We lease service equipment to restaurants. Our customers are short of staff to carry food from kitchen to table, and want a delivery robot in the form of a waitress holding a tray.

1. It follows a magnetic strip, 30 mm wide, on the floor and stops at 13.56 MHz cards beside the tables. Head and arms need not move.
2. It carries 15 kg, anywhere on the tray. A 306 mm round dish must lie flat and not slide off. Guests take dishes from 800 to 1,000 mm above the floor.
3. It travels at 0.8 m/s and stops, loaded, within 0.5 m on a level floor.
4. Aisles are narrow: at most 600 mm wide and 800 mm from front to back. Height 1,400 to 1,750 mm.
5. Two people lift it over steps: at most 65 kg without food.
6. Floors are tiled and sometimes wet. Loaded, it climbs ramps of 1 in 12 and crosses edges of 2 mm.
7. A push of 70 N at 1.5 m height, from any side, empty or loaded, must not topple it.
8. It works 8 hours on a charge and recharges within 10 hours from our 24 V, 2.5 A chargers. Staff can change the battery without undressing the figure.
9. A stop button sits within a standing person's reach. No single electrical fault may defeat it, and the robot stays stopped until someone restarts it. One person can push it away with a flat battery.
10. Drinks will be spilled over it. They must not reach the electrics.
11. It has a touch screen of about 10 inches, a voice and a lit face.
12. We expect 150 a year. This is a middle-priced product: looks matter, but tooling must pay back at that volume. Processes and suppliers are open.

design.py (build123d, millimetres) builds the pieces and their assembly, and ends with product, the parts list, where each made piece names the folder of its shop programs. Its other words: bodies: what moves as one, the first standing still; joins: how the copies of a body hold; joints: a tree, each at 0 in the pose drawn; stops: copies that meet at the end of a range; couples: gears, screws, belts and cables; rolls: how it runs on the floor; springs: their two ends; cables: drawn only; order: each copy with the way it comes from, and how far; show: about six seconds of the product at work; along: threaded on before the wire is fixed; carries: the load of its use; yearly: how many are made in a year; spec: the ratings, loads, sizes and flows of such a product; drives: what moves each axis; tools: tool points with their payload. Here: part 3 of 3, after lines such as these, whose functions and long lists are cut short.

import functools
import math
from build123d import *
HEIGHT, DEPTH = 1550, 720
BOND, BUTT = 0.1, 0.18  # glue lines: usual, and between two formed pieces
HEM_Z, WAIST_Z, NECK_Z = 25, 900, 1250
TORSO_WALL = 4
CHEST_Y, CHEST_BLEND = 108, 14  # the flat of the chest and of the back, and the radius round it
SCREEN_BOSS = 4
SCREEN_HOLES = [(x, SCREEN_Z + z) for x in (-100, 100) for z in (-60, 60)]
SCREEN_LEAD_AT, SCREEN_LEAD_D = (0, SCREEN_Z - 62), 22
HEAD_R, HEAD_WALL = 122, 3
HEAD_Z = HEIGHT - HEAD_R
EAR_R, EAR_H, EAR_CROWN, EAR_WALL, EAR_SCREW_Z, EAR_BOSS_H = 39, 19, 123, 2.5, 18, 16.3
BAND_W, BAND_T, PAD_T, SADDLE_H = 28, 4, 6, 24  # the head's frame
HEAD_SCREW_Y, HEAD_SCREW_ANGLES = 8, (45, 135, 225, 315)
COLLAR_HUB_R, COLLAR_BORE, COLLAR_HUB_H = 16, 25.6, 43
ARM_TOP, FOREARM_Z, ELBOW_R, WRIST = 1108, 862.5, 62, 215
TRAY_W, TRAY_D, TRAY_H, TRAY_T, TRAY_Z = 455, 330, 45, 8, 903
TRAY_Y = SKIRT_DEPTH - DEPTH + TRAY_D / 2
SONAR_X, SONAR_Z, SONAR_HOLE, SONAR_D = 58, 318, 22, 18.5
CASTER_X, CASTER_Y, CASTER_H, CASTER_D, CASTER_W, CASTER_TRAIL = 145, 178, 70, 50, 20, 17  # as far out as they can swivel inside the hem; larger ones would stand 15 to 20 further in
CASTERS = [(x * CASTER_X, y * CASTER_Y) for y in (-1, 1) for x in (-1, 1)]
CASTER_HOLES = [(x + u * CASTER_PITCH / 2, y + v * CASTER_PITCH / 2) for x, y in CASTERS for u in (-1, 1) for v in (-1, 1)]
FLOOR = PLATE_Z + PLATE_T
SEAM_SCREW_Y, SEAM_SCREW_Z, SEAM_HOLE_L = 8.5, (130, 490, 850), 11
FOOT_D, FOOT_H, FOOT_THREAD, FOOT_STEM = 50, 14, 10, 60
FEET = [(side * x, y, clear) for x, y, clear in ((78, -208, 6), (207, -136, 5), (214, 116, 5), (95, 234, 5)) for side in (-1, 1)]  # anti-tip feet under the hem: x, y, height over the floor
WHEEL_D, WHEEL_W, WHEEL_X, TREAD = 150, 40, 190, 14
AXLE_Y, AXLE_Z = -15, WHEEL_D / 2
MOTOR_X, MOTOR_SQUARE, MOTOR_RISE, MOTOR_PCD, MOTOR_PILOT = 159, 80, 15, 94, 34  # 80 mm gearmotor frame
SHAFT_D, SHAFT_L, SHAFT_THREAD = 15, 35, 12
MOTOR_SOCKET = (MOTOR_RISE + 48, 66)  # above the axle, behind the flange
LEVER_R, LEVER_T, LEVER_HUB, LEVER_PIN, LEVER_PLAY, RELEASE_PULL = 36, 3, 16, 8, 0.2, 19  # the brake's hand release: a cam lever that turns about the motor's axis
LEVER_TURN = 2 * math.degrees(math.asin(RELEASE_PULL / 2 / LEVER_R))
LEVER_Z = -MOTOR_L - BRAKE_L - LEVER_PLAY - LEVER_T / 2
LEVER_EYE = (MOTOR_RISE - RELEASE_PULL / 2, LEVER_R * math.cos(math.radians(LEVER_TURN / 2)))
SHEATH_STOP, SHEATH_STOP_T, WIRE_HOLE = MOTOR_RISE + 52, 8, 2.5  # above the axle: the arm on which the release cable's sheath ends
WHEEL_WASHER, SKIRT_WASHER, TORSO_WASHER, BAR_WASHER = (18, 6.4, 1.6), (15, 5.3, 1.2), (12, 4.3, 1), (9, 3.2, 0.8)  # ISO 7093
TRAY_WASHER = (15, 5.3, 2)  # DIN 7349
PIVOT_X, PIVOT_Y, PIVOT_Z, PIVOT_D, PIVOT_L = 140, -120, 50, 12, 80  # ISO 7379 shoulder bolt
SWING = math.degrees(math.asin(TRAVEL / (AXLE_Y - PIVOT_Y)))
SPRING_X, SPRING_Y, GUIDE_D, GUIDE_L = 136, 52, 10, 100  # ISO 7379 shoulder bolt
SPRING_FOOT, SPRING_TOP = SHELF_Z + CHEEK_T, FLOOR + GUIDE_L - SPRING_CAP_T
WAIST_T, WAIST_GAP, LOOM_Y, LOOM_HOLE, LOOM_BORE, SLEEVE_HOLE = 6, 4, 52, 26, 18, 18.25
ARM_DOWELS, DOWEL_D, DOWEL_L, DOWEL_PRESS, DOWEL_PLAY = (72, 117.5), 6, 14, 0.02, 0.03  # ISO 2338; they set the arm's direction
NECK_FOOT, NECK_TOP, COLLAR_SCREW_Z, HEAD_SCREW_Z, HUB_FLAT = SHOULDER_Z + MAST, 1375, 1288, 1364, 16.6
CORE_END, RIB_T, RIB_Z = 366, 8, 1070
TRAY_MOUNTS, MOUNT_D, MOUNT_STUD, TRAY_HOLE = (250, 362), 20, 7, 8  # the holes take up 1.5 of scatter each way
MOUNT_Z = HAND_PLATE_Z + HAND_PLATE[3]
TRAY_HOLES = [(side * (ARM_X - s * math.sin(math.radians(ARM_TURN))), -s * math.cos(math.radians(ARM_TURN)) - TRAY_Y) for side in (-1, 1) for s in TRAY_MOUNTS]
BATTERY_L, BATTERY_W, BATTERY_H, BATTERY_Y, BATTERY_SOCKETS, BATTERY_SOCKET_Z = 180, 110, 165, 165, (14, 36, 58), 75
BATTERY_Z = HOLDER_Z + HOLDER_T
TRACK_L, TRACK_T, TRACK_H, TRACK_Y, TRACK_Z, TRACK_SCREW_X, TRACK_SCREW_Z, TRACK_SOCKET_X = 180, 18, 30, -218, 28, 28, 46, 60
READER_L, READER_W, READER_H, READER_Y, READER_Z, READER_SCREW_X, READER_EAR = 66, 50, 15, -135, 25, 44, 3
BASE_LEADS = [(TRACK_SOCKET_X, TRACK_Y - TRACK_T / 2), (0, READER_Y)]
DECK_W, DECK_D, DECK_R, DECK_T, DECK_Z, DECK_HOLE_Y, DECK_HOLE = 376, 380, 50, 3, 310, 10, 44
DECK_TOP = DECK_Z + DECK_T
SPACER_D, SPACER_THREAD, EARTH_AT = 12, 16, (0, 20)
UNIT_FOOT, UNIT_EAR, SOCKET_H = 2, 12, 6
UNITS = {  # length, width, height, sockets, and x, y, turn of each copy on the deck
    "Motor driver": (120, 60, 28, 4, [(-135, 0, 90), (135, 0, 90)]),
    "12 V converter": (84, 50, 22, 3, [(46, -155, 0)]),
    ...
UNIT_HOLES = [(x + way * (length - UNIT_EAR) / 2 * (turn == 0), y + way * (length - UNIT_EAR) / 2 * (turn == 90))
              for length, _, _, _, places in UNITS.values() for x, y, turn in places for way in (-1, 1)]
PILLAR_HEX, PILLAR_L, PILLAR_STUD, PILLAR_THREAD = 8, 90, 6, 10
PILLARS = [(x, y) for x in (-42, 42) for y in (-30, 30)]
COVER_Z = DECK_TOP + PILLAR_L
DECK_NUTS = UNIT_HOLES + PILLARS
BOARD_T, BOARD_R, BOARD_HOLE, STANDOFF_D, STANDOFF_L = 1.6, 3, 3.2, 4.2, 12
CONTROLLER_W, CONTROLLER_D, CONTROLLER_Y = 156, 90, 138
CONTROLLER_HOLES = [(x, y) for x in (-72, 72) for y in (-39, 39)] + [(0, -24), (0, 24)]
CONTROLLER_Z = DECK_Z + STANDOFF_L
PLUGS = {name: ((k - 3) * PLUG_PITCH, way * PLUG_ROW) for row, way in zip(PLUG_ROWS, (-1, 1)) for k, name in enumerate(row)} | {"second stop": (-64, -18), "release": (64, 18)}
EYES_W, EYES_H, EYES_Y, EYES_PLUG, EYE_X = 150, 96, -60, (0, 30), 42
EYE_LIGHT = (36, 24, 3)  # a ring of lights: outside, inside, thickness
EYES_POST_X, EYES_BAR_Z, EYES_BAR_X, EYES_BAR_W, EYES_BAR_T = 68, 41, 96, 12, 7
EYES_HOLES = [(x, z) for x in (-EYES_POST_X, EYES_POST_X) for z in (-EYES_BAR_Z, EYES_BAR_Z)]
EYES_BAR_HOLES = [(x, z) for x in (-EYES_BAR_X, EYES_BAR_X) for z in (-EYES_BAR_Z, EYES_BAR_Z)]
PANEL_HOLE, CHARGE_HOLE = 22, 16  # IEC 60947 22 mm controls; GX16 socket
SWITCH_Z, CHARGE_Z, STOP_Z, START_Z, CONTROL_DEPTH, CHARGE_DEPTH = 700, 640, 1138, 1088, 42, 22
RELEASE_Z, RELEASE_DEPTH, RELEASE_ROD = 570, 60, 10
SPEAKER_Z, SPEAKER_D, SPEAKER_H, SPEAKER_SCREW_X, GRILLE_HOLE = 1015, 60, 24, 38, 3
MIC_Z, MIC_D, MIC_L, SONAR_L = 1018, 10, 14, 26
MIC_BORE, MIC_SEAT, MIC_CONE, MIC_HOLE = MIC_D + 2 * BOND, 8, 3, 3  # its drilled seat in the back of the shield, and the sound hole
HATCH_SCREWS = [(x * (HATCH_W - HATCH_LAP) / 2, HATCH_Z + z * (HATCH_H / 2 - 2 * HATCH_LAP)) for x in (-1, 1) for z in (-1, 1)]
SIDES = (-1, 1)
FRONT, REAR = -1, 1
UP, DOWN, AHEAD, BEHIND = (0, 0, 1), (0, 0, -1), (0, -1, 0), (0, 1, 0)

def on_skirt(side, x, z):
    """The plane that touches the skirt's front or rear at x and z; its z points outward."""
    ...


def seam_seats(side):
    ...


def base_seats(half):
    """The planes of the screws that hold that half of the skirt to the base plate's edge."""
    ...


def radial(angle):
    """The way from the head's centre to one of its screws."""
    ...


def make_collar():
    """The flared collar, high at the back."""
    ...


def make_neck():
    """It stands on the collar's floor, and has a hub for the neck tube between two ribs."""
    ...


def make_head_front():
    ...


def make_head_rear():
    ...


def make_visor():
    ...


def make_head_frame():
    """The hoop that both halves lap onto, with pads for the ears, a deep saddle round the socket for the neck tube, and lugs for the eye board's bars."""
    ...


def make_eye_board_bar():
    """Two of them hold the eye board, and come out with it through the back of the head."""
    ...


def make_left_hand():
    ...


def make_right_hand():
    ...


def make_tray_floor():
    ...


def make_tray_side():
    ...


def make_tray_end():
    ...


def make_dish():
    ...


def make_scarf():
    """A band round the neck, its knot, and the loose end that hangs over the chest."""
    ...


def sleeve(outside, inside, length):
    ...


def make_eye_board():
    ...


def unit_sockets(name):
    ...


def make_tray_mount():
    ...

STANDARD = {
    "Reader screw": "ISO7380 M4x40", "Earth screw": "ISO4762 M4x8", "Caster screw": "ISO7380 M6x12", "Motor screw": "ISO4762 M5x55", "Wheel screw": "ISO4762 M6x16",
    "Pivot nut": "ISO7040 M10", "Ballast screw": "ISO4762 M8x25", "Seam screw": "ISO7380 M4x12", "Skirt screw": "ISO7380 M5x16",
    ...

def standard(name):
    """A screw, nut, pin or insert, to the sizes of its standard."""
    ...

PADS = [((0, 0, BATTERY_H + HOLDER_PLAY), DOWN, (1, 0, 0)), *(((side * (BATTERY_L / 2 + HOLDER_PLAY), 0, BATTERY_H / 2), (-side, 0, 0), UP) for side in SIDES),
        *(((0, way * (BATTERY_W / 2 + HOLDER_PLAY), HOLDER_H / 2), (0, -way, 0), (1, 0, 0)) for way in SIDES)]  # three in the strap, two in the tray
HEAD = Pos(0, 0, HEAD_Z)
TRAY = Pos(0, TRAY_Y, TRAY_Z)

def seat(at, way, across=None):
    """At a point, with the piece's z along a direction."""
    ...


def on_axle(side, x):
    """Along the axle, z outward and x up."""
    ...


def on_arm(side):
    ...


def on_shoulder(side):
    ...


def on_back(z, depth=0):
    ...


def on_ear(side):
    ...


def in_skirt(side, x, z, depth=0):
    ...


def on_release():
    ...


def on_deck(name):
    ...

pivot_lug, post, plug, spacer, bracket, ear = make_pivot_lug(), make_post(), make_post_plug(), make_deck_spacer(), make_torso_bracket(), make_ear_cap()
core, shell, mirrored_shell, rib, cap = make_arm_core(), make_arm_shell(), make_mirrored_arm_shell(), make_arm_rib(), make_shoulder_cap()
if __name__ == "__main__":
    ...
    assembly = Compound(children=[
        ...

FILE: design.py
        *[Pos(side * x, 0, ARM_TOP) * standard("Arm dowel") for side in SIDES for x in ARM_DOWELS],  # Arm dowel
        *[on_arm(side) * shell for side in SIDES],  # Arm shell
        *[on_arm(side) * mirrored_shell for side in SIDES],  # Mirrored arm shell
        *[on_arm(side) * Pos(0, 0, RIB_Z) * Rot(0, 0, turn) * rib for side in SIDES for turn in (180, 0)],  # Arm rib
        *[on_shoulder(side) * cap for side in SIDES],  # Shoulder cap
        on_arm(-1) * make_right_hand(),  # Right hand-1
        on_arm(1) * make_left_hand(),  # Left hand-1
        *[TRAY * Pos(x, y, MOUNT_Z - TRAY_Z) * make_tray_mount() for x, y in TRAY_HOLES],  # Tray mount
        TRAY * make_tray_floor(),  # Tray floor-1
        *[TRAY * Rot(0, 0, turn) * Plane.XZ.offset(TRAY_D / 2 - TRAY_T).location * make_tray_side() for turn in (0, 180)],  # Tray side
        *[TRAY * Rot(0, 0, turn) * Plane.YZ.offset(TRAY_W / 2 - TRAY_T).location * make_tray_end() for turn in (180, 0)],  # Tray end
        *[TRAY * Pos(x, y, TRAY_T) * sleeve(*TRAY_WASHER) for x, y in TRAY_HOLES],  # Tray washer
        *[TRAY * Pos(x, y, TRAY_T + TRAY_WASHER[2]) * standard("Tray screw") for x, y in TRAY_HOLES],  # Tray screw
        TRAY * Pos(0, 0, TRAY_T) * make_dish(),  # Dish-1
        Location() * make_collar(),  # Collar-1
        Location() * make_neck(),  # Neck-1
        *[seat((0, way * y, z), (0, way, 0)) * standard("Neck screw") for way, y, z in ((FRONT, COLLAR_HUB_R, COLLAR_SCREW_Z), (REAR, HUB_FLAT, HEAD_SCREW_Z))],  # Neck screw
        Location() * make_scarf(),  # Scarf-1
        HEAD * make_head_frame(),  # Head frame-1
        HEAD * make_head_front(),  # Head front-1
        HEAD * make_visor(),  # Visor-1
        HEAD * make_head_rear(),  # Head rear-1
        *[HEAD * seat(radial(a) * (HEAD_R - HEAD_WALL - 2 * BOND), radial(a)) * standard("Head insert") for a in HEAD_SCREW_ANGLES],  # Head insert
        *[HEAD * seat(radial(a) * (HEAD_R + 0.04), radial(a)) * standard("Head screw") for a in HEAD_SCREW_ANGLES],  # Head screw
        *[HEAD * Pos(0, 0, way * EYES_BAR_Z) * make_eye_board_bar() for way in SIDES],  # Eye board bar
        *[HEAD * seat((x, BAND_W / 2, z), BEHIND) * standard("Bar insert") for x, z in EYES_BAR_HOLES],  # Bar insert
        *[HEAD * seat((x, BAND_W / 2 + EYES_BAR_T, z), BEHIND) * sleeve(*BAR_WASHER) for x, z in EYES_BAR_HOLES],  # Bar washer
        *[HEAD * seat((x, BAND_W / 2 + EYES_BAR_T + BAR_WASHER[2], z), BEHIND) * standard("Bar screw") for x, z in EYES_BAR_HOLES],  # Bar screw
        HEAD * Plane.XZ.offset(-EYES_Y).location * make_eye_board(),  # Eye board-1
        *[HEAD * seat((side * EYE_X, EYES_Y - BOARD_T, 0), AHEAD) * sleeve(*EYE_LIGHT) for side in SIDES],  # Eye light
        *[HEAD * seat((x, EYES_Y, z), AHEAD) * standard("Eye board insert") for x, z in EYES_HOLES],  # Eye board insert
        *[HEAD * seat((x, EYES_Y - BOARD_T, z), AHEAD) * standard("Eye board screw") for x, z in EYES_HOLES],  # Eye board screw
        *[on_ear(side) * ear for side in SIDES],  # Ear cap
        *[on_ear(side) * seat((way * EAR_SCREW_Z, 0, -PAD_T), DOWN) * standard("Ear screw") for side in SIDES for way in SIDES],  # Ear screw
    ])


# ---------------------------------------------------------------- pieces
WHITE, MAGENTA, BLACK, ZINC = "#f3f3f5 paint", "#c5397f paint", "dark grey paint", "zinc steel"
S235, S355, ALUMINIUM, PRINTED, SINTERED = "mild steel S235", "structural steel S355", "aluminium 6061-T6", "PETG", "PA12"
MADE = {
    ("ABS", WHITE): ["Skirt front", "Skirt rear", "Hatch", "Torso front", "Torso rear", "Head front", "Head rear", "Arm shell", "Mirrored arm shell"],
    ("ABS", "white plastic"): ["Hatch ledge", "Mirrored hatch ledge", "Top ledge", "Seam batten", "Mirrored seam batten", "Arm rib"],
    ("ABS", MAGENTA): ["Chest shield", "Collar", "Shoulder cap"],
    (SINTERED, MAGENTA): ["Ear cap"],
    (PRINTED, MAGENTA): ["Neck"],
    (PRINTED, WHITE): ["Left hand", "Right hand"],
    (PRINTED, "white plastic"): ["Head frame", "Eye board bar"],
    ("acrylic", "#1b1416 plastic"): ["Visor"],
    ("acrylic", "#f6f8fa plastic"): ["Tray floor", "Tray side", "Tray end"],
    (S235, BLACK): ["Base plate", "Pivot lug", "Ballast", "Battery tray", "Battery strap", "Post", "Post plug", "Waist plate", "Column", "Shoulder bar", "Crush sleeve", "Neck tube", "Torso bracket"],
    (S235, ZINC): ["Motor cheek", "Spring shelf", "Pivot tube", "Hand plate"],
    (S355, ZINC): ["Arm core", "Arm lug"],
    ("spring steel", "steel"): ["Spring"],
    (ALUMINIUM, "aluminium"): ["Spring cap", "Deck spacer"],
    ("aluminium 5052-H32", "aluminium"): ["Deck", "Drip cover", "Sensor hanger"],
    ("foam", "black rubber"): ["Battery pad"],
    ("FR4", "green"): ["Controller board", "Eye board"],
}


def thread(male, d, pitch, start, end):
    return {"male": male, "d": d, "pitch": pitch, "from": list(start), "to": list(end)}


def bought(name, finish, material, grams, *threads, **more):
    return {"bought": name, "finish": finish, "material": material, "grams": grams, **({"threads": list(threads)} if threads else {}), **more}


GEARMOTOR = "brushless DC gear motor 24 V 60 W with Hall sensors and 0.12 N m spring-applied brake with hand release, 25:1, 3.5 N m at 120 rpm"
CASTER, WHEEL, PANEL = "swivel castor 50 mm, 40 kg", "drive wheel 150 x 40, rubber tread, 15 mm keyed hub", "10 inch touch panel computer 5 V 8 W with camera and Wi-Fi"
RELEASE = "twist-lock pull control 22 mm with two Bowden cables and a break contact, 24 V 3 A"
PANEL_THREAD = thread(True, PANEL_HOLE, 1, (0, 0, 0), (0, 0, -14))
BOUGHT = {
    "Gearmotor": bought(GEARMOTOR, "#3b3f45 paint", "aluminium", 2400),
    "Gearmotor shaft": bought(GEARMOTOR, "steel", "steel", 70, thread(False, 6, 1, (0, 0, SHAFT_L), (0, 0, SHAFT_L - SHAFT_THREAD))),
    "Brake lever": bought(GEARMOTOR, ZINC, "steel", 15),
    "Release control": bought(RELEASE, "black plastic", "PA6", 120, PANEL_THREAD),
    "Release knob": bought(RELEASE, "#e8b820 plastic", "PA6", 40),
    "Anti-tip foot": bought("rigid levelling foot M10x60, stainless stem, 50 mm polyamide base", "black plastic", "stainless steel", 55,
                            thread(True, FOOT_THREAD, 1.5, (0, 0, FOOT_H), (0, 0, FOOT_H + FOOT_STEM))),
    "Cover pillar": bought("hexagon spacer M4x90, male and female", "aluminium", "aluminium", 13,
                           thread(True, 4, 0.7, (0, 0, 0), (0, 0, -PILLAR_STUD)), thread(False, 4, 0.7, (0, 0, PILLAR_L), (0, 0, PILLAR_L - PILLAR_THREAD))),
    "Skirt sleeve": bought("steel spacer sleeve 8x5.3x4.5", ZINC, "steel", 1),
    "Skirt washer": bought("large washer ISO 7093 M5", WHITE, "stainless steel", 1.5),
    "Key": bought("parallel key DIN 6885 A 5x5x25", "steel", "steel C45", 5),
    "Wheel washer": bought("large washer ISO 7093 M6", ZINC, "steel", 2.8),
    "Torso washer": bought("large washer ISO 7093 M4", "stainless steel", "stainless steel", 0.8),
    "Bar washer": bought("large washer ISO 7093 M3", ZINC, "steel", 0.35),
    "Tray washer": bought("thick washer DIN 7349 M5", "stainless steel", "stainless steel", 2.4),
    "Reader spacer": bought("nylon spacer sleeve 8x4.3x30", "white plastic", "PA6", 1.2),
    **{name: bought(f"heat-set insert M4x{length}, 6.3 outside, for a 5.6 hole", "brass", "brass", 0.13 * length, thread(False, 4, 0.7, (0, 0, 0), (0, 0, -length)))
       for name, length in (("Seam insert", 8), ("Hatch insert", 4))},
    "Hatch seal": bought("self-adhesive closed-cell foam sealing strip 4.5 x 2.3", "#b8b8b8 rubber", "foam", 3),
    **{name: bought("self-adhesive closed-cell foam sealing strip 4 x 2.3", "#f3f3f5 rubber", "foam", 1) for name in ("Flank seal", "Shoulder seal")},
    "Waist seal": bought("closed-cell EPDM sponge edge trim 14 x 9 for 6 mm plate", "#f3f3f5 rubber", "foam", 25),
    "Loom sleeve": bought("cable conduit 18x15", "grey plastic", "PVC", 30),
    "Wheel": bought(WHEEL, "aluminium", "aluminium", 400),
    "Tyre": bought(WHEEL, "black rubber", "rubber", 280),
    "Pivot bolt": bought("shoulder bolt ISO 7379 12x80 M10", "blackened steel", "steel", 95, thread(True, 10, 1.5, (0, 0, -PIVOT_L), (0, 0, -PIVOT_L - 16))),
    "Guide bolt": bought("shoulder bolt ISO 7379 10x100 M8", "blackened steel", "steel", 76, thread(True, 8, 1.25, (0, 0, -GUIDE_L), (0, 0, -GUIDE_L - 13))),
    "Pivot bush": bought("flanged plain bush 12x14x12", "bronze", "bronze", 5),
    "Buffer": bought("rubber buffer ring 18x10x12", "black rubber", "rubber", 3),
    "Caster plate": bought(CASTER, ZINC, "steel", 110),
    "Caster fork": bought(CASTER, ZINC, "steel", 90),
    "Caster wheel": bought(CASTER, "#a83228 plastic", "polyurethane", 45),

    "Battery": bought("LiFePO4 battery pack 24 V 20 Ah with protection board and thermistor", "#2a6fc0 plastic", "plastic", 4800),
    "Track sensor": bought("magnetic guide sensor, 16 points, RS-485, 12 V 1 W", "black plastic", "aluminium", 220,
                           *[thread(False, 4, 0.7, (side * TRACK_SCREW_X, 0, TRACK_SCREW_Z - TRACK_Z), (side * TRACK_SCREW_X, -9, TRACK_SCREW_Z - TRACK_Z)) for side in SIDES]),
    "Card reader": bought("RFID card reader 13.56 MHz, 12 V 1 W", "black plastic", "ABS", 110),
    "Motor driver": bought("brushless motor driver 24 V 8 A with Hall, enable and inhibit inputs and brake output", "black paint", "aluminium", 260),
    "12 V converter": bought("DC-DC converter 24 V to 12 V 3 A", "aluminium", "aluminium", 150),
    "5 V converter": bought("DC-DC converter 24 V to 5 V 3 A", "aluminium", "aluminium", 150),
    "Terminal block": bought("terminal block, 6 ways, 30 A, with a 2-way and a 4-way jumper bar", "#d9822b plastic", "PA6", 60),
    "Relay": bought("mini contactor, coil 12 V 3 W, two poles 24 V 20 A, with holding and mirror contacts", "black plastic", "PA6", 220),
    "Precharge resistor": bought("aluminium-clad resistor 22 ohm 25 W", "#c9a23a paint", "aluminium", 30),
    "Fuse box": bought("blade fuse box, 3 ways, with fuses 20 A, 3 A and 5 A", "black plastic", "PA6", 70),
    "Voice module": bought("speech recognition and voice module with amplifier, serial, 12 V 5 W", "#24408e plastic", "ABS", 45),
    "Radio": bought("radio module 2.4 GHz 5 V 0.2 W", "#24408e plastic", "ABS", 20),
    "Deck grommet": bought("rubber grommet 44x38x3", "black rubber", "rubber", 5),
    "Cover grommet": bought("rubber grommet 44x38x1 with a 3 mm membrane, pierced for 17 leads of 2 to 5 mm", "black rubber", "rubber", 9),
    "Base grommet": bought("rubber grommet 26x18x10", "black rubber", "rubber", 5),
    "Waist grommet": bought("rubber grommet 26x18x6", "black rubber", "rubber", 5),
    "Sonar": bought("ultrasonic sensor 40 kHz 5 V 0.1 W", "black plastic", "ABS", 15),
    "Sonar sleeve": bought("rubber grommet 22x18x4.5", "black rubber", "rubber", 2),
    "Main switch": bought("rotary main switch 22 mm, 24 V 25 A", "black plastic", "PA6", 50, PANEL_THREAD),
    "Stop button": bought("latching emergency stop button 22 mm, three positive-opening break contacts, 24 V 3 A", "#d0201a plastic", "PA6", 45, PANEL_THREAD),
    "Start button": bought("lit push button 22 mm, two make contacts, lamp 5 V", "stainless steel", "stainless steel", 35, PANEL_THREAD),
    "Panel nut": bought("panel nut M22x1", "nickel", "brass", 8, thread(False, PANEL_HOLE, 1, (0, 0, 0), (0, 0, 4))),
    "Charge socket": bought("charge socket GX16, 3 pins, 29 V 5 A", "nickel", "zinc", 15, thread(True, CHARGE_HOLE, 1, (0, 0, 0), (0, 0, -14))),
    "Socket nut": bought("panel nut M16x1", "nickel", "brass", 3, thread(False, CHARGE_HOLE, 1, (0, 0, 0), (0, 0, 3))),
    "Screen": bought(PANEL, "#f6f6f8 plastic", "ABS", 520, *[thread(False, 4, 0.7, (x, z, -SCREEN_BOSS), (x, z, 7)) for x, z in SCREEN_HOLES]),
    "Display": bought(PANEL, "#1c2836 plastic", "glass", 70),
    "Speaker": bought("loudspeaker 60 mm 8 ohm 5 W", "black plastic", "steel", 90, *[thread(False, 3, 0.5, (side * SPEAKER_SCREW_X, 0, 0), (side * SPEAKER_SCREW_X, 0, -4)) for side in SIDES]),
    "Microphone": bought("electret microphone 10 mm", "black plastic", "aluminium", 3),
    "Eye light": bought("self-adhesive ring of white LEDs, 36 mm, 12 V 0.8 W", "white plastic", "FR4", 3),
    "Tray mount": bought("rubber bobbin 20x20, M5 male and female", "#dcdcdc rubber", "rubber", 16,
                         thread(True, 5, 0.8, (0, 0, 0), (0, 0, -MOUNT_STUD)), thread(False, 5, 0.8, (0, 0, TRAY_Z - MOUNT_Z), (0, 0, TRAY_Z - MOUNT_Z - 10))),
    "Scarf": bought("neck scarf, a cloth band 700 x 150", "#7fa8e0 fabric", "fabric", 40),
    "Dish": bought("melamine serving dish 12 inch", "#ecdcda plastic", "melamine", 350, prop=True),
}


# ---------------------------------------------------------------- bodies, joins and order of assembly
def copies(name, first=1, count=1):
    return [f"{name}-{first + k}" for k in range(count)]


def share(name, k, count=1):
    """The copies of the k-th of several like groups, counted from 0."""
    return copies(name, k * count + 1, count)


def each(k, *names):
    return [f"{name}-{k + 1}" for name in names]


def put(names, way=None, travel=30):
    names = [names] if isinstance(names, str) else names
    return {"put": names, "from": [round(v, 4) for v in way], "travel": travel} if way is not None else {"put": names}


def group(name, *steps):
    return {"group": name, "steps": list(steps)}


HANDS = ["right", "left"]
CASTER_NAMES = [f"{end} {hand} caster" for end in ("front", "rear") for hand in HANDS]
BATTENS = ["Seam batten-1", "Mirrored seam batten-1"]
LEDGES = ["Hatch ledge-1", "Mirrored hatch ledge-1"]
BODIES = {"frame": ["Base plate-1"], "release knob": ["Release knob-1"]}
JOINTS = [{"name": "brake release", "type": "slide", "on": "frame", "moves": "release knob", "at": list(on_release().position), "axis": list(on_release().z_axis.direction),
           "range": [0, RELEASE_PULL], "holds_by": ["Release knob-1", "Release control-1"]}]
JOINS, STOPS, COUPLES = [], [], []
for k, (side, hand_name) in enumerate(zip(SIDES, HANDS)):
    swing, wheel_body, lever = f"{hand_name} swing", f"{hand_name} wheel", f"{hand_name} brake lever"
    BODIES[swing] = each(k, "Motor cheek", "Spring shelf", "Pivot tube", "Gearmotor") + share("Pivot bush", k, 2) + share("Motor screw", k, 4)
    BODIES[wheel_body] = each(k, "Gearmotor shaft", "Key", "Wheel", "Tyre", "Wheel washer", "Wheel screw")
    BODIES[lever] = each(k, "Brake lever")
    JOINTS += [{"name": swing, "type": "hinge", "on": "frame", "moves": swing, "at": [side * PIVOT_X, PIVOT_Y, PIVOT_Z], "axis": [1, 0, 0], "range": [-SWING, SWING]},
               {"name": wheel_body, "type": "hinge", "on": swing, "moves": wheel_body, "at": [side * WHEEL_X, AXLE_Y, AXLE_Z], "axis": [1, 0, 0]},
               {"name": lever, "type": "hinge", "on": swing, "moves": lever, "at": [side * (MOTOR_X + LEVER_Z), AXLE_Y, AXLE_Z + MOTOR_RISE], "axis": [-side, 0, 0], "range": [0, LEVER_TURN]}]
    COUPLES += [{"follows": lever, "drive": "brake release", "ratio": LEVER_TURN / RELEASE_PULL, "cable": True}]
    STOPS += [{"joint": swing, "at": way * SWING, "between": [*each(k, "Spring shelf"), buffer]} for way, buffer in zip(SIDES, share("Buffer", k, 2))]
    JOINS += [[*each(k, "Motor cheek", other), "weld"] for other in ("Pivot tube", "Spring shelf")]  # MIG fillets
    JOINS += [[*each(k, "Arm core", other), "weld"] for other in ("Arm lug", "Hand plate")]  # MIG fillets, in a jig that holds the lug and the hand plate by their holes
    JOINS += [[held, *each(k, holder), "press"] for name, holder in (("Pivot bush", "Pivot tube"), ("Arm dowel", "Arm lug")) for held in share(name, k, 2)]
    JOINS += [[*each(k, "Sonar", "Sonar sleeve"), "press"]]
    JOINS += [[buffer, *each(k, "Guide bolt"), "press"] for buffer in share("Buffer", k, 2)]
    JOINS += [[BATTENS[k], "Skirt front-1", "glue"], *[[seal, "Torso front-1", "glue"] for seal in each(k, "Flank seal", "Shoulder seal")]]
    JOINS += [[held, BATTENS[k], "press"] for held in share("Seam insert", k, len(SEAM_SCREW_Z))]  # melted in
    for arm_rib, half in zip(share("Arm rib", k, 2), each(k, "Arm shell", "Mirrored arm shell")):
        JOINS += [[arm_rib, half, "glue"], [arm_rib, *each(k, "Arm core"), "glue"]]
    JOINS += [[*each(k, "Arm shell", "Mirrored arm shell"), "glue"], [*each(k, "Shoulder cap", ("Arm shell", "Mirrored arm shell")[k]), "glue"], [f"{hand_name.title()} hand-1", *each(k, "Arm core"), "glue"]]
    JOINS += [[wall, "Tray floor-1", "glue"] for wall in each(k, "Tray side", "Tray end")] + [[*each(k, "Tray end"), wall, "glue"] for wall in copies("Tray side", 1, 2)]
    JOINS += [[*each(k, "Torso bracket"), other, "weld"] for other in ("Column-1", "Shoulder bar-1")]  # MIG stitches
    JOINS += [[clinch, *each(k, "Torso bracket"), "press"] for clinch in share("Bracket nut", k, 4)]
for k, (name, (x, y)) in enumerate(zip(CASTER_NAMES, CASTERS)):
    BODIES.update({f"{name} fork": each(k, "Caster fork"), f"{name} wheel": each(k, "Caster wheel")})
    JOINTS += [{"name": f"{name} swivel", "type": "hinge", "on": "frame", "moves": f"{name} fork", "at": [x, y, CASTER_H - 9], "axis": [0, 0, 1]},
               {"name": f"{name} wheel", "type": "hinge", "on": f"{name} fork", "moves": f"{name} wheel", "at": [x, y + CASTER_TRAIL, CASTER_D / 2], "axis": [1, 0, 0]}]
for k in range(4):
    JOINS += [[*each(k, "Post plug", "Post"), "weld"]]  # MIG, ground flush
    JOINS += [[*each(k, name), "Base plate-1", "weld"] for name in ("Post", "Pivot lug")]  # MIG fillets, in a jig
    JOINS += [[*each(k, "Crush sleeve"), "Shoulder bar-1", "weld"]]  # TIG at both ends, ground flush
    JOINS += [[*each(k, held), host, "press"] for held, host in (("Hatch insert", LEDGES[k // 2]), ("Head insert", "Head frame-1"), ("Bar insert", "Head frame-1"),
                                                                 ("Eye board insert", f"Eye board bar-{k % 2 + 1}"))]  # melted in
JOINS += [[part, "Deck-1", "press"] for part in copies("Deck nut", 1, len(DECK_NUTS)) + copies("Standoff", 1, len(CONTROLLER_HOLES))]
JOINS += [["Column-1", "Waist plate-1", "weld"], ["Shoulder bar-1", "Column-1", "weld"], ["Neck tube-1", "Shoulder bar-1", "weld"],  # MIG fillets
          *[[name, "Skirt rear-1", "glue"] for name in [*LEDGES, "Top ledge-1"]], ["Hatch seal-1", "Hatch-1", "glue"], ["Chest shield-1", "Torso front-1", "glue"], ["Microphone-1", "Torso front-1", "glue"],
          ["Visor-1", "Head front-1", "glue"], ["Head front-1", "Head frame-1", "glue"], *[[pad, "Battery strap-1" if k < 3 else "Battery tray-1", "glue"] for k, pad in enumerate(copies("Battery pad", 1, len(PADS)))],
          ["Cover grommet-1", "Drip cover-1", "glue"],
          *[[light, "Eye board-1", "glue"] for light in copies("Eye light", 1, 2)],  # their wires are soldered to the board
          ["Waist seal-1", "Waist plate-1", "glue"], ["Loom sleeve-1", "Shoulder bar-1", "glue"], ["Neck-1", "Collar-1", "glue"], ["Scarf-1", "Neck-1", "tie"], ["Dish-1", "Tray floor-1", "rests"],
          ["Display-1", "Screen-1", "glue"]]  # bonded by the panel's maker


def drive_steps(k):
    side, name = SIDES[k], HANDS[k]
    out, inward = (side, 0, 0), (-side, 0, 0)
    return [
        group(f"{name} swing arm", put(each(k, "Motor cheek")), put(each(k, "Pivot tube"), inward, 45), put(each(k, "Spring shelf"), inward)),
        group(f"{name} drive", put(f"@{name} swing arm"), put(each(2 * k, "Pivot bush"), inward), put(each(2 * k + 1, "Pivot bush"), out),
              put(each(k, "Gearmotor", "Gearmotor shaft", "Brake lever"), inward, 40), put(share("Motor screw", k, 4), inward, 60), put(each(k, "Key"), UP, 10),
              put(each(k, "Wheel", "Tyre"), out, 40), put(each(k, "Wheel washer"), out), put(each(k, "Wheel screw"), out)),
        group(f"{name} spring guide", put(each(k, "Guide bolt")), put(each(k, "Spring cap"), DOWN, 120), put(each(2 * k + 1, "Buffer"), DOWN, 80)),
        put(each(2 * k, "Buffer"), UP), put(f"@{name} drive", UP, 120), put(each(k, "Pivot bolt"), out, 110), put(each(k, "Pivot nut"), inward, 20),
        put(each(k, "Spring"), UP, 80), put(f"@{name} spring guide", UP, 120),
    ]


def chassis_steps():
    """The welded frame, and all that is screwed to it from beneath while it hangs upside down in a turning stand."""
    posts = [group(f"post {k + 1}", put(each(k, "Post")), put(each(k, "Post plug"), UP)) for k in range(4)]
    return [*posts, group("base frame", put("Base plate-1"), put(copies("Pivot lug", 1, 4), DOWN), *[put(f"@post {k + 1}", UP) for k in range(4)]),
            group("track sensor", put("Sensor hanger-1"), put("Track sensor-1", AHEAD), put(copies("Track sensor screw", 1, 2), BEHIND)),
            *[group(f"foot {k + 1}", put(each(k, "Anti-tip foot")), put(each(k, "Foot nut"), UP)) for k in range(len(FEET))],
            group("chassis", put("@base frame"),
                  put(copies("Deck spacer", 1, 4), UP), put(copies("Spacer screw", 1, 4), DOWN), put("Ballast-1", UP), put(copies("Ballast screw", 1, 2), DOWN),
                  put(copies("Base grommet", 1, 2), UP),
                  *[put(each(k, "Caster plate", "Caster fork", "Caster wheel"), DOWN) for k in range(4)], put(copies("Caster screw", 1, len(CASTER_HOLES)), DOWN, 12),
                  put("@track sensor", DOWN), put(copies("Hanger screw", 1, 2), DOWN), *[put(f"@foot {k + 1}", DOWN) for k in range(len(FEET))],
                  put(copies("Reader spacer", 1, 2), DOWN), put("Card reader-1", DOWN), put(copies("Reader screw", 1, 2), DOWN, 45)),
            put("@chassis")]


def arm_steps(k):
    side, name = SIDES[k], HANDS[k]
    across = on_arm(side).y_axis.direction
    halves = [group(f"{name} arm half {n + 1}", put(each(k, half)), put(each(2 * k + n, "Arm rib"), across * -way)) for n, (half, way) in enumerate(zip(("Arm shell", "Mirrored arm shell"), SIDES))]
    return [group(f"{name} arm core", put(each(k, "Arm core")), put(each(k, "Arm lug"), UP), put(each(k, "Hand plate"), UP)), *halves,
            group(f"{name} arm", put(f"@{name} arm core"), put(share("Arm dowel", k, 2), UP), put(f"{name.title()} hand-1", DOWN, 60), put(f"@{name} arm half 1", -across, 60), put(f"@{name} arm half 2", across, 60),
                  put(each(k, "Shoulder cap"), (side, 0, 0), 110)),
            {"put": [f"@{name} arm"], "path": [[0, 0, -6], [side * 100, 0, 0]]}, put(share("Arm bolt", k, 2), UP, 60)]


def square_to_skirt(name, side, x, z, way=1, travel=30):
    return put(name, on_skirt(side, x, z).z_dir * way, travel)


def skirt_screws(half):
    first = 0 if half == FRONT else len(base_seats(FRONT))
    return [put(each(first + k, name), face.z_dir) for k, face in enumerate(base_seats(half)) for name in ("Skirt sleeve", "Skirt washer", "Skirt screw")]


ORDER = [
    *chassis_steps(), put("Earth screw-1", UP), *drive_steps(0), *drive_steps(1),
    group("strap", put("Battery strap-1"), put("Battery pad-1", DOWN, 180), put(copies("Battery pad", 2, 2), AHEAD, 50)),
    group("battery", put("Battery tray-1"), put(copies("Battery pad", 4, 2), UP, 50), put("Battery-1", UP, 60), put("@strap", UP, 180)),
    group("deck", put("Deck-1"), put(copies("Deck nut", 1, len(DECK_NUTS)), DOWN), put(copies("Standoff", 1, len(CONTROLLER_HOLES)), DOWN), put("Deck grommet-1", UP),
          put([copy for name, unit in UNITS.items() for copy in copies(name, 1, len(unit[4]))], UP), put(copies("Unit screw", 1, len(UNIT_HOLES)), UP),
          put("Controller board-1", UP), put(copies("Controller screw", 1, len(CONTROLLER_HOLES)), UP), put(copies("Cover pillar", 1, len(PILLARS)), UP)),
    put("@deck", UP, 620), put(copies("Deck screw", 1, 4), UP), put("@battery", BEHIND, 160), put(copies("Strap screw", 1, 2), UP, 220),
    group("cover", put("Drip cover-1"), put("Cover grommet-1", UP)), put("@cover", UP, 540), put(copies("Cover screw", 1, len(PILLARS)), UP),
    *[group(f"batten {k + 1}", put(BATTENS[k]), *[put(held, face.z_dir) for held, face in zip(share("Seam insert", k, 3), seam_seats(side))]) for k, side in enumerate(SIDES)],
    *[group(f"ledge {n + 1}", put(name), *[square_to_skirt(each(k, "Hatch insert"), REAR, *HATCH_SCREWS[k]) for k in (2 * n, 2 * n + 1)]) for n, name in enumerate(LEDGES)],
    group("skirt front", put("Skirt front-1"), put("@batten 1", BEHIND), put("@batten 2", BEHIND),
          *[square_to_skirt(each(k, name), FRONT, side * SONAR_X, SONAR_Z) for k, side in enumerate(SIDES) for name in ("Sonar sleeve", "Sonar")]),
    group("skirt rear", put("Skirt rear-1"), put("@ledge 1", AHEAD, 260), put("@ledge 2", AHEAD, 260), put("Top ledge-1", AHEAD, 240),
          square_to_skirt("Main switch-1", REAR, 0, SWITCH_Z, 1, 50), square_to_skirt("Panel nut-1", REAR, 0, SWITCH_Z, -1, 45),
          square_to_skirt("Charge socket-1", REAR, 0, CHARGE_Z), square_to_skirt("Socket nut-1", REAR, 0, CHARGE_Z, -1),
          square_to_skirt(["Release control-1", "Release knob-1"], REAR, 0, RELEASE_Z, 1, 70), square_to_skirt("Panel nut-2", REAR, 0, RELEASE_Z, -1, 65)),
    group("mast frame", put("Waist plate-1"), put("Column-1", UP), put("Shoulder bar-1", UP), put(copies("Crush sleeve", 1, 4), UP, 50), put("Neck tube-1", UP), put("Torso bracket-1", AHEAD), put("Torso bracket-2", BEHIND)),
    group("mast", put("@mast frame"), put(share("Bracket nut", 0, 4), BEHIND), put(share("Bracket nut", 1, 4), AHEAD), put(copies("Waist grommet", 1, 2), UP), put("Loom sleeve-1", DOWN, 280),
          {"put": ["Waist seal-1"], "in_place": "wound"}),
    put("@mast", UP), put(copies("Mast bolt", 1, 4), UP),
    put("@skirt front", AHEAD, 300), *skirt_screws(FRONT), *arm_steps(0), *arm_steps(1),
    group("chest", put("Torso front-1"), put("Chest shield-1", AHEAD), put("Microphone-1", BEHIND), put(copies("Flank seal", 1, 2) + copies("Shoulder seal", 1, 2), BEHIND)), put("@chest", AHEAD, 120),
    put(share("Torso washer", 0, 4), AHEAD), put(share("Torso screw", 0, 4), AHEAD),
    put(["Screen-1", "Display-1"], AHEAD), put(copies("Screen screw", 1, 4), BEHIND),
    group("back", put("Torso rear-1"), put(["Stop button-1", "Start button-1"], BEHIND, 50), put(copies("Panel nut", 3, 2), AHEAD, 45), put("Speaker-1", AHEAD), put(copies("Speaker screw", 1, 2), BEHIND)),
    put("@back", BEHIND, 120), put(share("Torso washer", 1, 4), BEHIND), put(share("Torso screw", 1, 4), BEHIND),
    group("collar", put("Collar-1"), put("Neck-1", UP, 100)), put("@collar", UP, 130), put("Neck screw-1", AHEAD, 40),
    group("face", put("Head front-1"), put("Visor-1", BEHIND, 130)),
    group("head", put("Head frame-1"), *[put(each(k, "Head insert"), radial(a)) for k, a in enumerate(HEAD_SCREW_ANGLES)], put(copies("Bar insert", 1, 4), BEHIND),
          *[step for k, side in enumerate(SIDES) for step in (put(each(k, "Ear cap"), (side, 0, 0)), put(share("Ear screw", k, 2), (-side, 0, 0)))],
          put("@face", AHEAD, 80)),
    *[group(f"eye bar {n + 1}", put(each(n, "Eye board bar")), put([f"Eye board insert-{n + k}" for k in (1, 3)], AHEAD)) for n in (0, 1)],
    group("eyes", put("Eye board-1"), put(copies("Eye light", 1, 2), AHEAD), put("@eye bar 1", BEHIND), put("@eye bar 2", BEHIND), put(copies("Eye board screw", 1, 4), AHEAD)),
    put("@head", UP, 70), put("Neck screw-2", BEHIND), put("@eyes", BEHIND, 90), put(copies("Bar washer", 1, 4), BEHIND), put(copies("Bar screw", 1, 4), BEHIND),
    put("Head rear-1", BEHIND, 25), *[put(each(k, "Head screw"), radial(a), 10) for k, a in enumerate(HEAD_SCREW_ANGLES)],
    group("tray", put("Tray floor-1"), put("Tray end-1", (-1, 0, 0)), put("Tray end-2", (1, 0, 0)), put("Tray side-1", AHEAD), put("Tray side-2", BEHIND)),
    put(copies("Tray mount", 1, 4), UP), put("@tray", AHEAD, 340), put(copies("Tray washer", 1, 4), UP), put(copies("Tray screw", 1, 4), UP),
    put("@skirt rear", BEHIND, 300), *skirt_screws(REAR), *[put(screw, face.z_dir) for k, side in enumerate(SIDES) for screw, face in zip(share("Seam screw", k, 3), seam_seats(side))],
    group("hatch", put("Hatch-1"), {"put": ["Hatch seal-1"], "in_place": "wound"}), put("@hatch", BEHIND), *[square_to_skirt(each(k, "Hatch screw"), REAR, *at) for k, at in enumerate(HATCH_SCREWS)],
    {"put": ["Scarf-1"], "in_place": "tied"}, put("Dish-1", UP, 60),
]


# ---------------------------------------------------------------- cables
def lead(d, colour, start, *rest, body="frame", bend=4):
    """A cable from one end to the other round corners, which it takes with a radius of bend diameters.

    An end is its place and the way that the cable leaves it; the cable keeps to that way until it is abreast of the nearest corner."""
    *via, end = rest
    abreast = lambda place, way, corner: Vector(place) + Vector(way) * (Vector(corner) - Vector(place)).dot(Vector(way))
    corners = [Vector(start[0])]
    for p in (abreast(*start, via[0]), *map(Vector, via), abreast(*end, via[-1]), Vector(end[0])):
        corners += [p] * ((p - corners[-1]).length > 1)
    points = [(corners[0], Vector(start[1]))]
    for a, b, c in zip(corners, corners[1:], corners[2:]):
        into, out = (b - a).normalized(), (c - b).normalized()
        reach = bend * d * math.tan(math.radians(into.get_angle(out)) / 2)
        points += [(b - into * reach, into), (b + out * reach, out)] * (reach > 0.5)
    points += [(corners[-1], -Vector(end[1]))]
    return {"d": d, "finish": f"{colour} rubber", "through": [on_body(body if k == 0 else "frame", p, way) for k, (p, way) in enumerate(points)]}


def on_body(body, place, way):
    return [body, [round(v, 2) for v in place], [round(v, 3) for v in way]]


def port(name, k, copy=0):
    return tuple((on_deck(name)[copy] * Pos(unit_sockets(name)[k]) * Pos(0, 0, SOCKET_H)).position), UP


def header(name):
    x, y = PLUGS[name]
    return (x, CONTROLLER_Y + y, CONTROLLER_Z + BOARD_T), UP


def behind(place, depth, aside=0):
    """The terminals at the back of a panel part."""
    return tuple((place * Pos(aside, 0, -depth)).position), tuple(-place.z_axis.direction)


def link(d, colour, start, end, z, *plan):
    """A cable between two plugs of the deck that runs at that height, round corners (x, y)."""
    return lead(d, colour, start, *[(x, y, z) for x, y in (start[0][:2], *plan, end[0][:2])], end)


def up_to_deck(x, y, z):
    """The corners below and above the deck's grommet; x and y count from its middle."""
    return (x, DECK_HOLE_Y + y, DECK_Z - 50), (x, DECK_HOLE_Y + y, z)


def up_through_cover(x, y, z):
    """The corners below and above the cover's grommet; x and y count from its middle."""
    return (x, DECK_HOLE_Y + y, z), (x, DECK_HOLE_Y + y, COVER_Z + 50)


def through_waist(x, y):
    return [(x, y, z) for z in (WAIST_Z - 40, WAIST_Z + 30)]


def battery_port(k, z):
    """A socket on the pack's rear, and the way from it up behind the deck to that height."""
    x, y, foot = BATTERY_SOCKETS[k], BATTERY_Y + BATTERY_W / 2 + SOCKET_H, BATTERY_Z + BATTERY_SOCKET_Z
    return ((x, y, foot), BEHIND), (x, y + 17, foot), (x, y + 2, DECK_Z - 20), (x, y - 16, z)


def sonar_port(side):
    """The back of a sonar, and the corner at which its lead turns up in front of the deck."""
    place, way = behind(in_skirt(FRONT, side * SONAR_X, SONAR_Z), SONAR_L)
    return (place, way), Vector(place) + Vector(way) * 16


def release_cables(k):
    """The sheath from a gearmotor to the release control, and the wire in it from the brake's lever to the knob."""
    side, name = SIDES[k], HANDS[k]
    eye, stop = ((on_axle(side, MOTOR_X) * Pos(height, LEVER_EYE[1], LEVER_Z)).position for height in (LEVER_EYE[0], SHEATH_STOP))
    back, knob = (behind(on_release(), depth, -side * aside) for depth, aside in ((RELEASE_DEPTH, 3), (RELEASE_DEPTH - 2, 2)))
    rise = (side * 3, DECK_HOLE_Y + 2)
    top = Vector(back[0]) + Vector(back[1]) * ((rise[1] - back[0][1]) / back[1][1])
    sheath = lead(5, "black", (stop, UP), stop + Vector(0, 0, 35), (*rise, DECK_Z - 45), top, back, body=f"{name} swing", bend=12)
    wire = [on_body(f"{name} brake lever", eye, UP), *sheath["through"][:-1], on_body("release knob", knob[0], -Vector(knob[1]))]
    return [sheath, {"d": 1.5, "finish": "steel", "through": wire}]


SWITCH, CHARGE = in_skirt(REAR, 0, SWITCH_Z), in_skirt(REAR, 0, CHARGE_Z)
LOWER, MIDDLE, UPPER = (DECK_TOP + height for height in (55, 64, 73))  # layers of the harness under the drip cover
SCREEN_PLUG_Y = TORSO_WALL + 4 - CHEST_Y
# Rails
#   24 V battery, 20 Ah: plus through the 20 A fuse and the main switch to the terminal block, minus straight to it, and from there to the base plate; 2.5 mm2.
#     Jumper bars join the terminal block's ways 1 and 2 (plus) and 3 to 6 (minus), counted from the robot's right.
#   Charging, 2.5 A: socket, 5 A fuse, the pack's charge port, and back by the terminal block. The charger's plug ties the socket's third pin to minus, which inhibits both drivers.
#   24 V drives, 7 A rated and 16 A peak: terminal block, the relay's two poles in series, both motor drivers; 2.5 mm2.
#     The stop has two channels, each with its own contact, screened lead, header and input of the controller; either alone stops the robot.
#     The first feeds the relay's coil. The start button pulls the relay in, and its holding contact keeps it in: after a stop it stays out until start is pressed.
#     The second feeds the drivers' enable inputs, through a switch that the controller closes only after a start. Ground lies between each channel's feed and return, so a bridge blows the fuse.
#     The controller allows no start while the channels disagree or the relay's mirror contact shows a welded pole, nor after power-up until it has seen both channels open once.
#     The stop button's third contact feeds the precharge resistor, 1.2 A for 0.1 s, so that the poles close on 1.5 V and about 20 A.
#   Brakes, 24 V 0.2 A each: from their drivers' brake outputs. Without enable or without supply they fall in, so a welded relay still stops the robot.
#     The yellow knob on the skirt's back lifts both by cable, with no supply, and locks with a twist; the robot then rolls at a push of about 30 N. Its contact drops the relay, so it can't drive unbraked.
#   24 V logic, 2 A: terminal block, 3 A fuse, both converters and the controller's battery input, which also feeds the precharge.
#   12 V, 1.1 A, from its converter: controller (1.5 A fuse), and through it relay coil, enable inputs, track sensor, card reader, voice module and eye board.
#   5 V, 1.6 A, from its converter: screen. 5 V, 0.15 A, from the controller's regulator: logic, sonars, radio and the start button's lamp.
# Each motor: its own driver, by one cable of three 1 mm2 phases, five Hall wires and the brake's pair; speed, direction, brake, enable and pulses run between driver and controller. There is no fan.
# Track sensor (RS-485), card reader (Wiegand), sonars (trigger, echo), screen (serial), radio, eyes, stop and start buttons, brake release: each by its own lead to its header on the controller.
# The controller's headers differ in series or number of ways wherever their supply pins differ, so that no lead fits where it would do harm.
# Speaker and microphone: voice module, which talks with the controller both ways (serial). The leads to skirt, torso and head have slack, and unplug at the deck; to pass the cover's grommet, a plug's housing comes off its contacts. Their loops and ties are left out
CABLES = [
    lead(4, "red", *battery_port(1, LOWER), (60, 160, LOWER), (110, 95, LOWER), port("Fuse box", 0), bend=3.5),
    lead(4, "red", port("Fuse box", 1), (80, 44, MIDDLE), (34, 44, MIDDLE), *up_through_cover(11, 11, MIDDLE), (9, 40, 640), behind(SWITCH, CONTROL_DEPTH, -5)),
    lead(4, "red", port("Terminal block", 0), (-8, -92, LOWER), *up_through_cover(-5, -14, LOWER), (-8, 22, 620), behind(SWITCH, CONTROL_DEPTH, 5)),
    lead(4, "black", *battery_port(0, LOWER), (13, 90, LOWER), (13, 48, LOWER), (26, 10, LOWER), (10, -55, LOWER), port("Terminal block", 2), bend=3.5),
    lead(2.5, "green", ((*EARTH_AT, FLOOR + 4), UP), (*EARTH_AT, 200), *up_to_deck(0, 12, LOWER - 10), (-12, -10, LOWER - 10), port("Terminal block", 2)),
    lead(3, "red", *battery_port(2, LOWER), (85, 165, LOWER), port("Fuse box", 5)),
    lead(3, "red", port("Fuse box", 4), (75, 48, UPPER), (30, 48, UPPER), *up_through_cover(14, 5, UPPER), (10, 70, 590), behind(CHARGE, CHARGE_DEPTH, -3)),
    lead(3, "black", port("Terminal block", 5), (10, -92, LOWER), *up_through_cover(5, -14, LOWER), (-9, 60, 590), behind(CHARGE, CHARGE_DEPTH, 3)),
    *[lead(2, "white", port("Motor driver", 3, k), (side * 60, 16, UPPER), *up_through_cover(side * 16, 0, UPPER), (side * 12, 85, 600), behind(CHARGE, CHARGE_DEPTH)) for k, side in enumerate(SIDES)],
    link(4, "red", port("Terminal block", 1), port("Relay", 0), UPPER + 2),
    link(4, "red", port("Relay", 1), port("Motor driver", 0, 1), UPPER + 1),
    link(4, "red", port("Relay", 1), port("Motor driver", 0, 0), UPPER + 1, (80, -122), (-70, -122)),
    link(2, "red", header("relay"), port("Precharge resistor", 0), LOWER, (70, 100), (70, -120)),
    link(2, "red", port("Precharge resistor", 1), port("Relay", 1), MIDDLE + 4),
    *[link(4, "black", port("Terminal block", 3), port("Motor driver", 1, k), MIDDLE, (side * 60, -96)) for k, side in enumerate(SIDES)],
    link(4, "red", port("Terminal block", 1), port("Fuse box", 2), LOWER, (56, -92), (90, 90)),
    link(3, "red", port("Fuse box", 3), port("12 V converter", 0), MIDDLE, (84, 70), (78, -120)),
    link(3, "red", port("12 V converter", 0), port("5 V converter", 2), LOWER),
    *[link(3, "black", port("Terminal block", 4), port(name, 1), MIDDLE) for name in ("5 V converter", "12 V converter")],
    link(5, "yellow", port("12 V converter", 2), header("supply"), UPPER, (62, 110)),
    link(2, "red", port("Fuse box", 3), header("supply"), LOWER - 10),
    link(4, "blue", port("Relay", 2), header("relay"), UPPER, (105, 90)),
    *[lead(7, "black", ((side * (MOTOR_X - MOTOR_SOCKET[1]), AXLE_Y, AXLE_Z + MOTOR_SOCKET[0]), UP), (side * (MOTOR_X - MOTOR_SOCKET[1]), AXLE_Y, 195), *up_to_deck(side * 12, 0, MIDDLE),
           port("Motor driver", 2, k), body=f"{HANDS[k]} swing") for k, side in enumerate(SIDES)],
    *[link(4, "grey", port("Motor driver", 3, k), header(f"{HANDS[k]} driver"), LOWER) for k in range(2)],
    lead(5, "grey", ((*BASE_LEADS[0], TRACK_Z + TRACK_H + SOCKET_H), UP), (*BASE_LEADS[0], FLOOR + 30), (6, -110, 190), (6, -45, 215), *up_to_deck(5, -11, LOWER - 10), (7, 55, LOWER - 10), header("track sensor")),
    lead(4, "grey", ((*BASE_LEADS[1], READER_Z + READER_H + SOCKET_H), UP), (*BASE_LEADS[1], FLOOR + 30), (-5, -50, 195), *up_to_deck(-5, -11, LOWER - 18), (-7, 70, LOWER - 18), header("card reader")),
    *[lead(3, "grey", *sonar_port(side), (side * 54, -196, LOWER - 10), (side * 52, 70, LOWER - 10), header(f"{HANDS[k]} sonar")) for k, side in enumerate(SIDES)],
    link(4, "grey", port("Voice module", 2), header("voice"), LOWER - 10),
    link(3, "grey", port("Radio", 0), header("radio"), MIDDLE, (-85, 110)),
    lead(4, "red", port("5 V converter", 0), (-10, -90, UPPER), *up_through_cover(-11, -10, UPPER), *through_waist(-4, -LOOM_Y), (-4, -66, 1000), ((-4, SCREEN_PLUG_Y, SCREEN_LEAD_AT[1]), BEHIND)),
    lead(4, "grey", header("screen"), (8, 80, MIDDLE), *up_through_cover(11, -10, MIDDLE), *through_waist(4, -LOOM_Y), (4, -66, 1000), ((4, SCREEN_PLUG_Y, SCREEN_LEAD_AT[1]), BEHIND)),
    lead(2.5, "black", port("Voice module", 0), (-65, 0, LOWER), *up_through_cover(-14, -5, LOWER), *through_waist(0, -LOOM_Y - 5), (0, -72, 980), ((0, BOND + MIC_L - MIC_SEAT - CHEST_Y, MIC_Z), BEHIND)),
    lead(3, "black", port("Voice module", 1), (-70, 46, UPPER), (-30, 46, UPPER), *up_through_cover(-14, 5, UPPER), *through_waist(-5, LOOM_Y + 2), (0, 58, 980), behind(on_back(SPEAKER_Z, TORSO_WALL), SPEAKER_H)),
    lead(4, "grey", header("start"), (-10, 90, MIDDLE), *up_through_cover(-10, 12, MIDDLE), *through_waist(5, LOOM_Y + 2), (8, 42, 1040), behind(on_back(START_Z), CONTROL_DEPTH)),
    lead(5, "yellow", header("stop"), (-4, 90, UPPER), *up_through_cover(-4, 14, UPPER), (-4, 24, 560), *through_waist(0, LOOM_Y - 4), (-6, 32, 1060), behind(on_back(STOP_Z), CONTROL_DEPTH, -5)),
    lead(3, "yellow", header("second stop"), (-13, 92, UPPER - 5), *up_through_cover(-7, 7, UPPER - 5), (-7, 17, 560), *through_waist(0, LOOM_Y + 5), (14, 34, 1030), (8, 32, 1090), behind(on_back(STOP_Z), CONTROL_DEPTH, 5)),
    lead(3, "grey", header("release"), (12, 92, UPPER), *up_through_cover(6, 14, UPPER), (10, 95, 500), behind(on_release(), RELEASE_DEPTH, -8)),
    lead(4, "grey", header("eyes"), (2, 90, LOWER), *up_through_cover(0, -8, LOWER), (0, 0, WAIST_Z - 60), (0, 0, NECK_TOP + 25), (0, -22, HEAD_Z + 5), ((EYES_PLUG[0], EYES_Y, HEAD_Z + EYES_PLUG[1]), BEHIND)),
    *release_cables(0), *release_cables(1),
]

product = {
    "name": "Waitress robot on a magnetic track",
    "yearly": 150,
    "pieces": {**{name: {"folder": name.lower().replace(" ", "_"), "material": material, "finish": finish} for (material, finish), names in MADE.items() for name in names},
               **{name: {"bought": size} for name, size in STANDARD.items()}, **BOUGHT,
               **{name: {"bought": STANDARD[name], "finish": WHITE} for name in ("Skirt screw", "Seam screw", "Hatch screw", "Head screw", "Tray screw")}},
    "bodies": BODIES,
    "joins": JOINS,
    "joints": JOINTS,
    "stops": STOPS,
    "couples": COUPLES,
    "springs": [{"copy": f"Spring-{k + 1}", "from": [f"{HANDS[k]} swing", [side * SPRING_X, SPRING_Y, SPRING_FOOT]], "to": ["frame", [side * SPRING_X, SPRING_Y, SPRING_TOP]]} for k, side in enumerate(SIDES)],
    # 60 W at 3000 rpm is 0.19 N m; 25:1 at 75% gives 3.5 N m at 120 rpm, which is 0.94 m/s; the controller keeps to 0.8 m/s and 1 m/s2, and to 0.4 m/s on ramps.
    "drives": [{"joint": f"{name} wheel", "by": each(k, "Gearmotor", "Gearmotor shaft"), "rated": 3.5, "peak": 7, "speed": 720, "brake": True} for k, name in enumerate(HANDS)],
    "rolls": {"along": [0, -1, 0], "driven_by": "left wheel",  # both wheels drive, and steer by their difference
              "wheels": [[f"{name} wheel", *each(k, "Tyre")] for k, name in enumerate(HANDS)] + [[f"{name} wheel", *each(k, "Caster wheel")] for k, name in enumerate(CASTER_NAMES)]},
    "tools": [{"on": "Tray floor-1", "at": [0, TRAY_Y, TRAY_Z + TRAY_T], "payload_kg": 15}],
    "carries": [{"on": ["Tray floor-1"], "newtons": 150}],
    "cables": CABLES,
    "order": ORDER,
    "show": [{"light": True, "seconds": 0.5}, {"move": {"left wheel": 720, "right wheel": 720}, "seconds": 2.5},
             {"move": {f"{name} swivel": 180 for name in CASTER_NAMES}, "seconds": 1},
             {"move": {"left wheel": 0, "right wheel": 0}, "seconds": 2.5}],
    "spec": {"size": [None, DEPTH, HEIGHT], "grams": 65000, "volts": 24, "watts": 58, "run_hours": 8},  # the watts are a day's mean; both drives at their rating draw 170
}
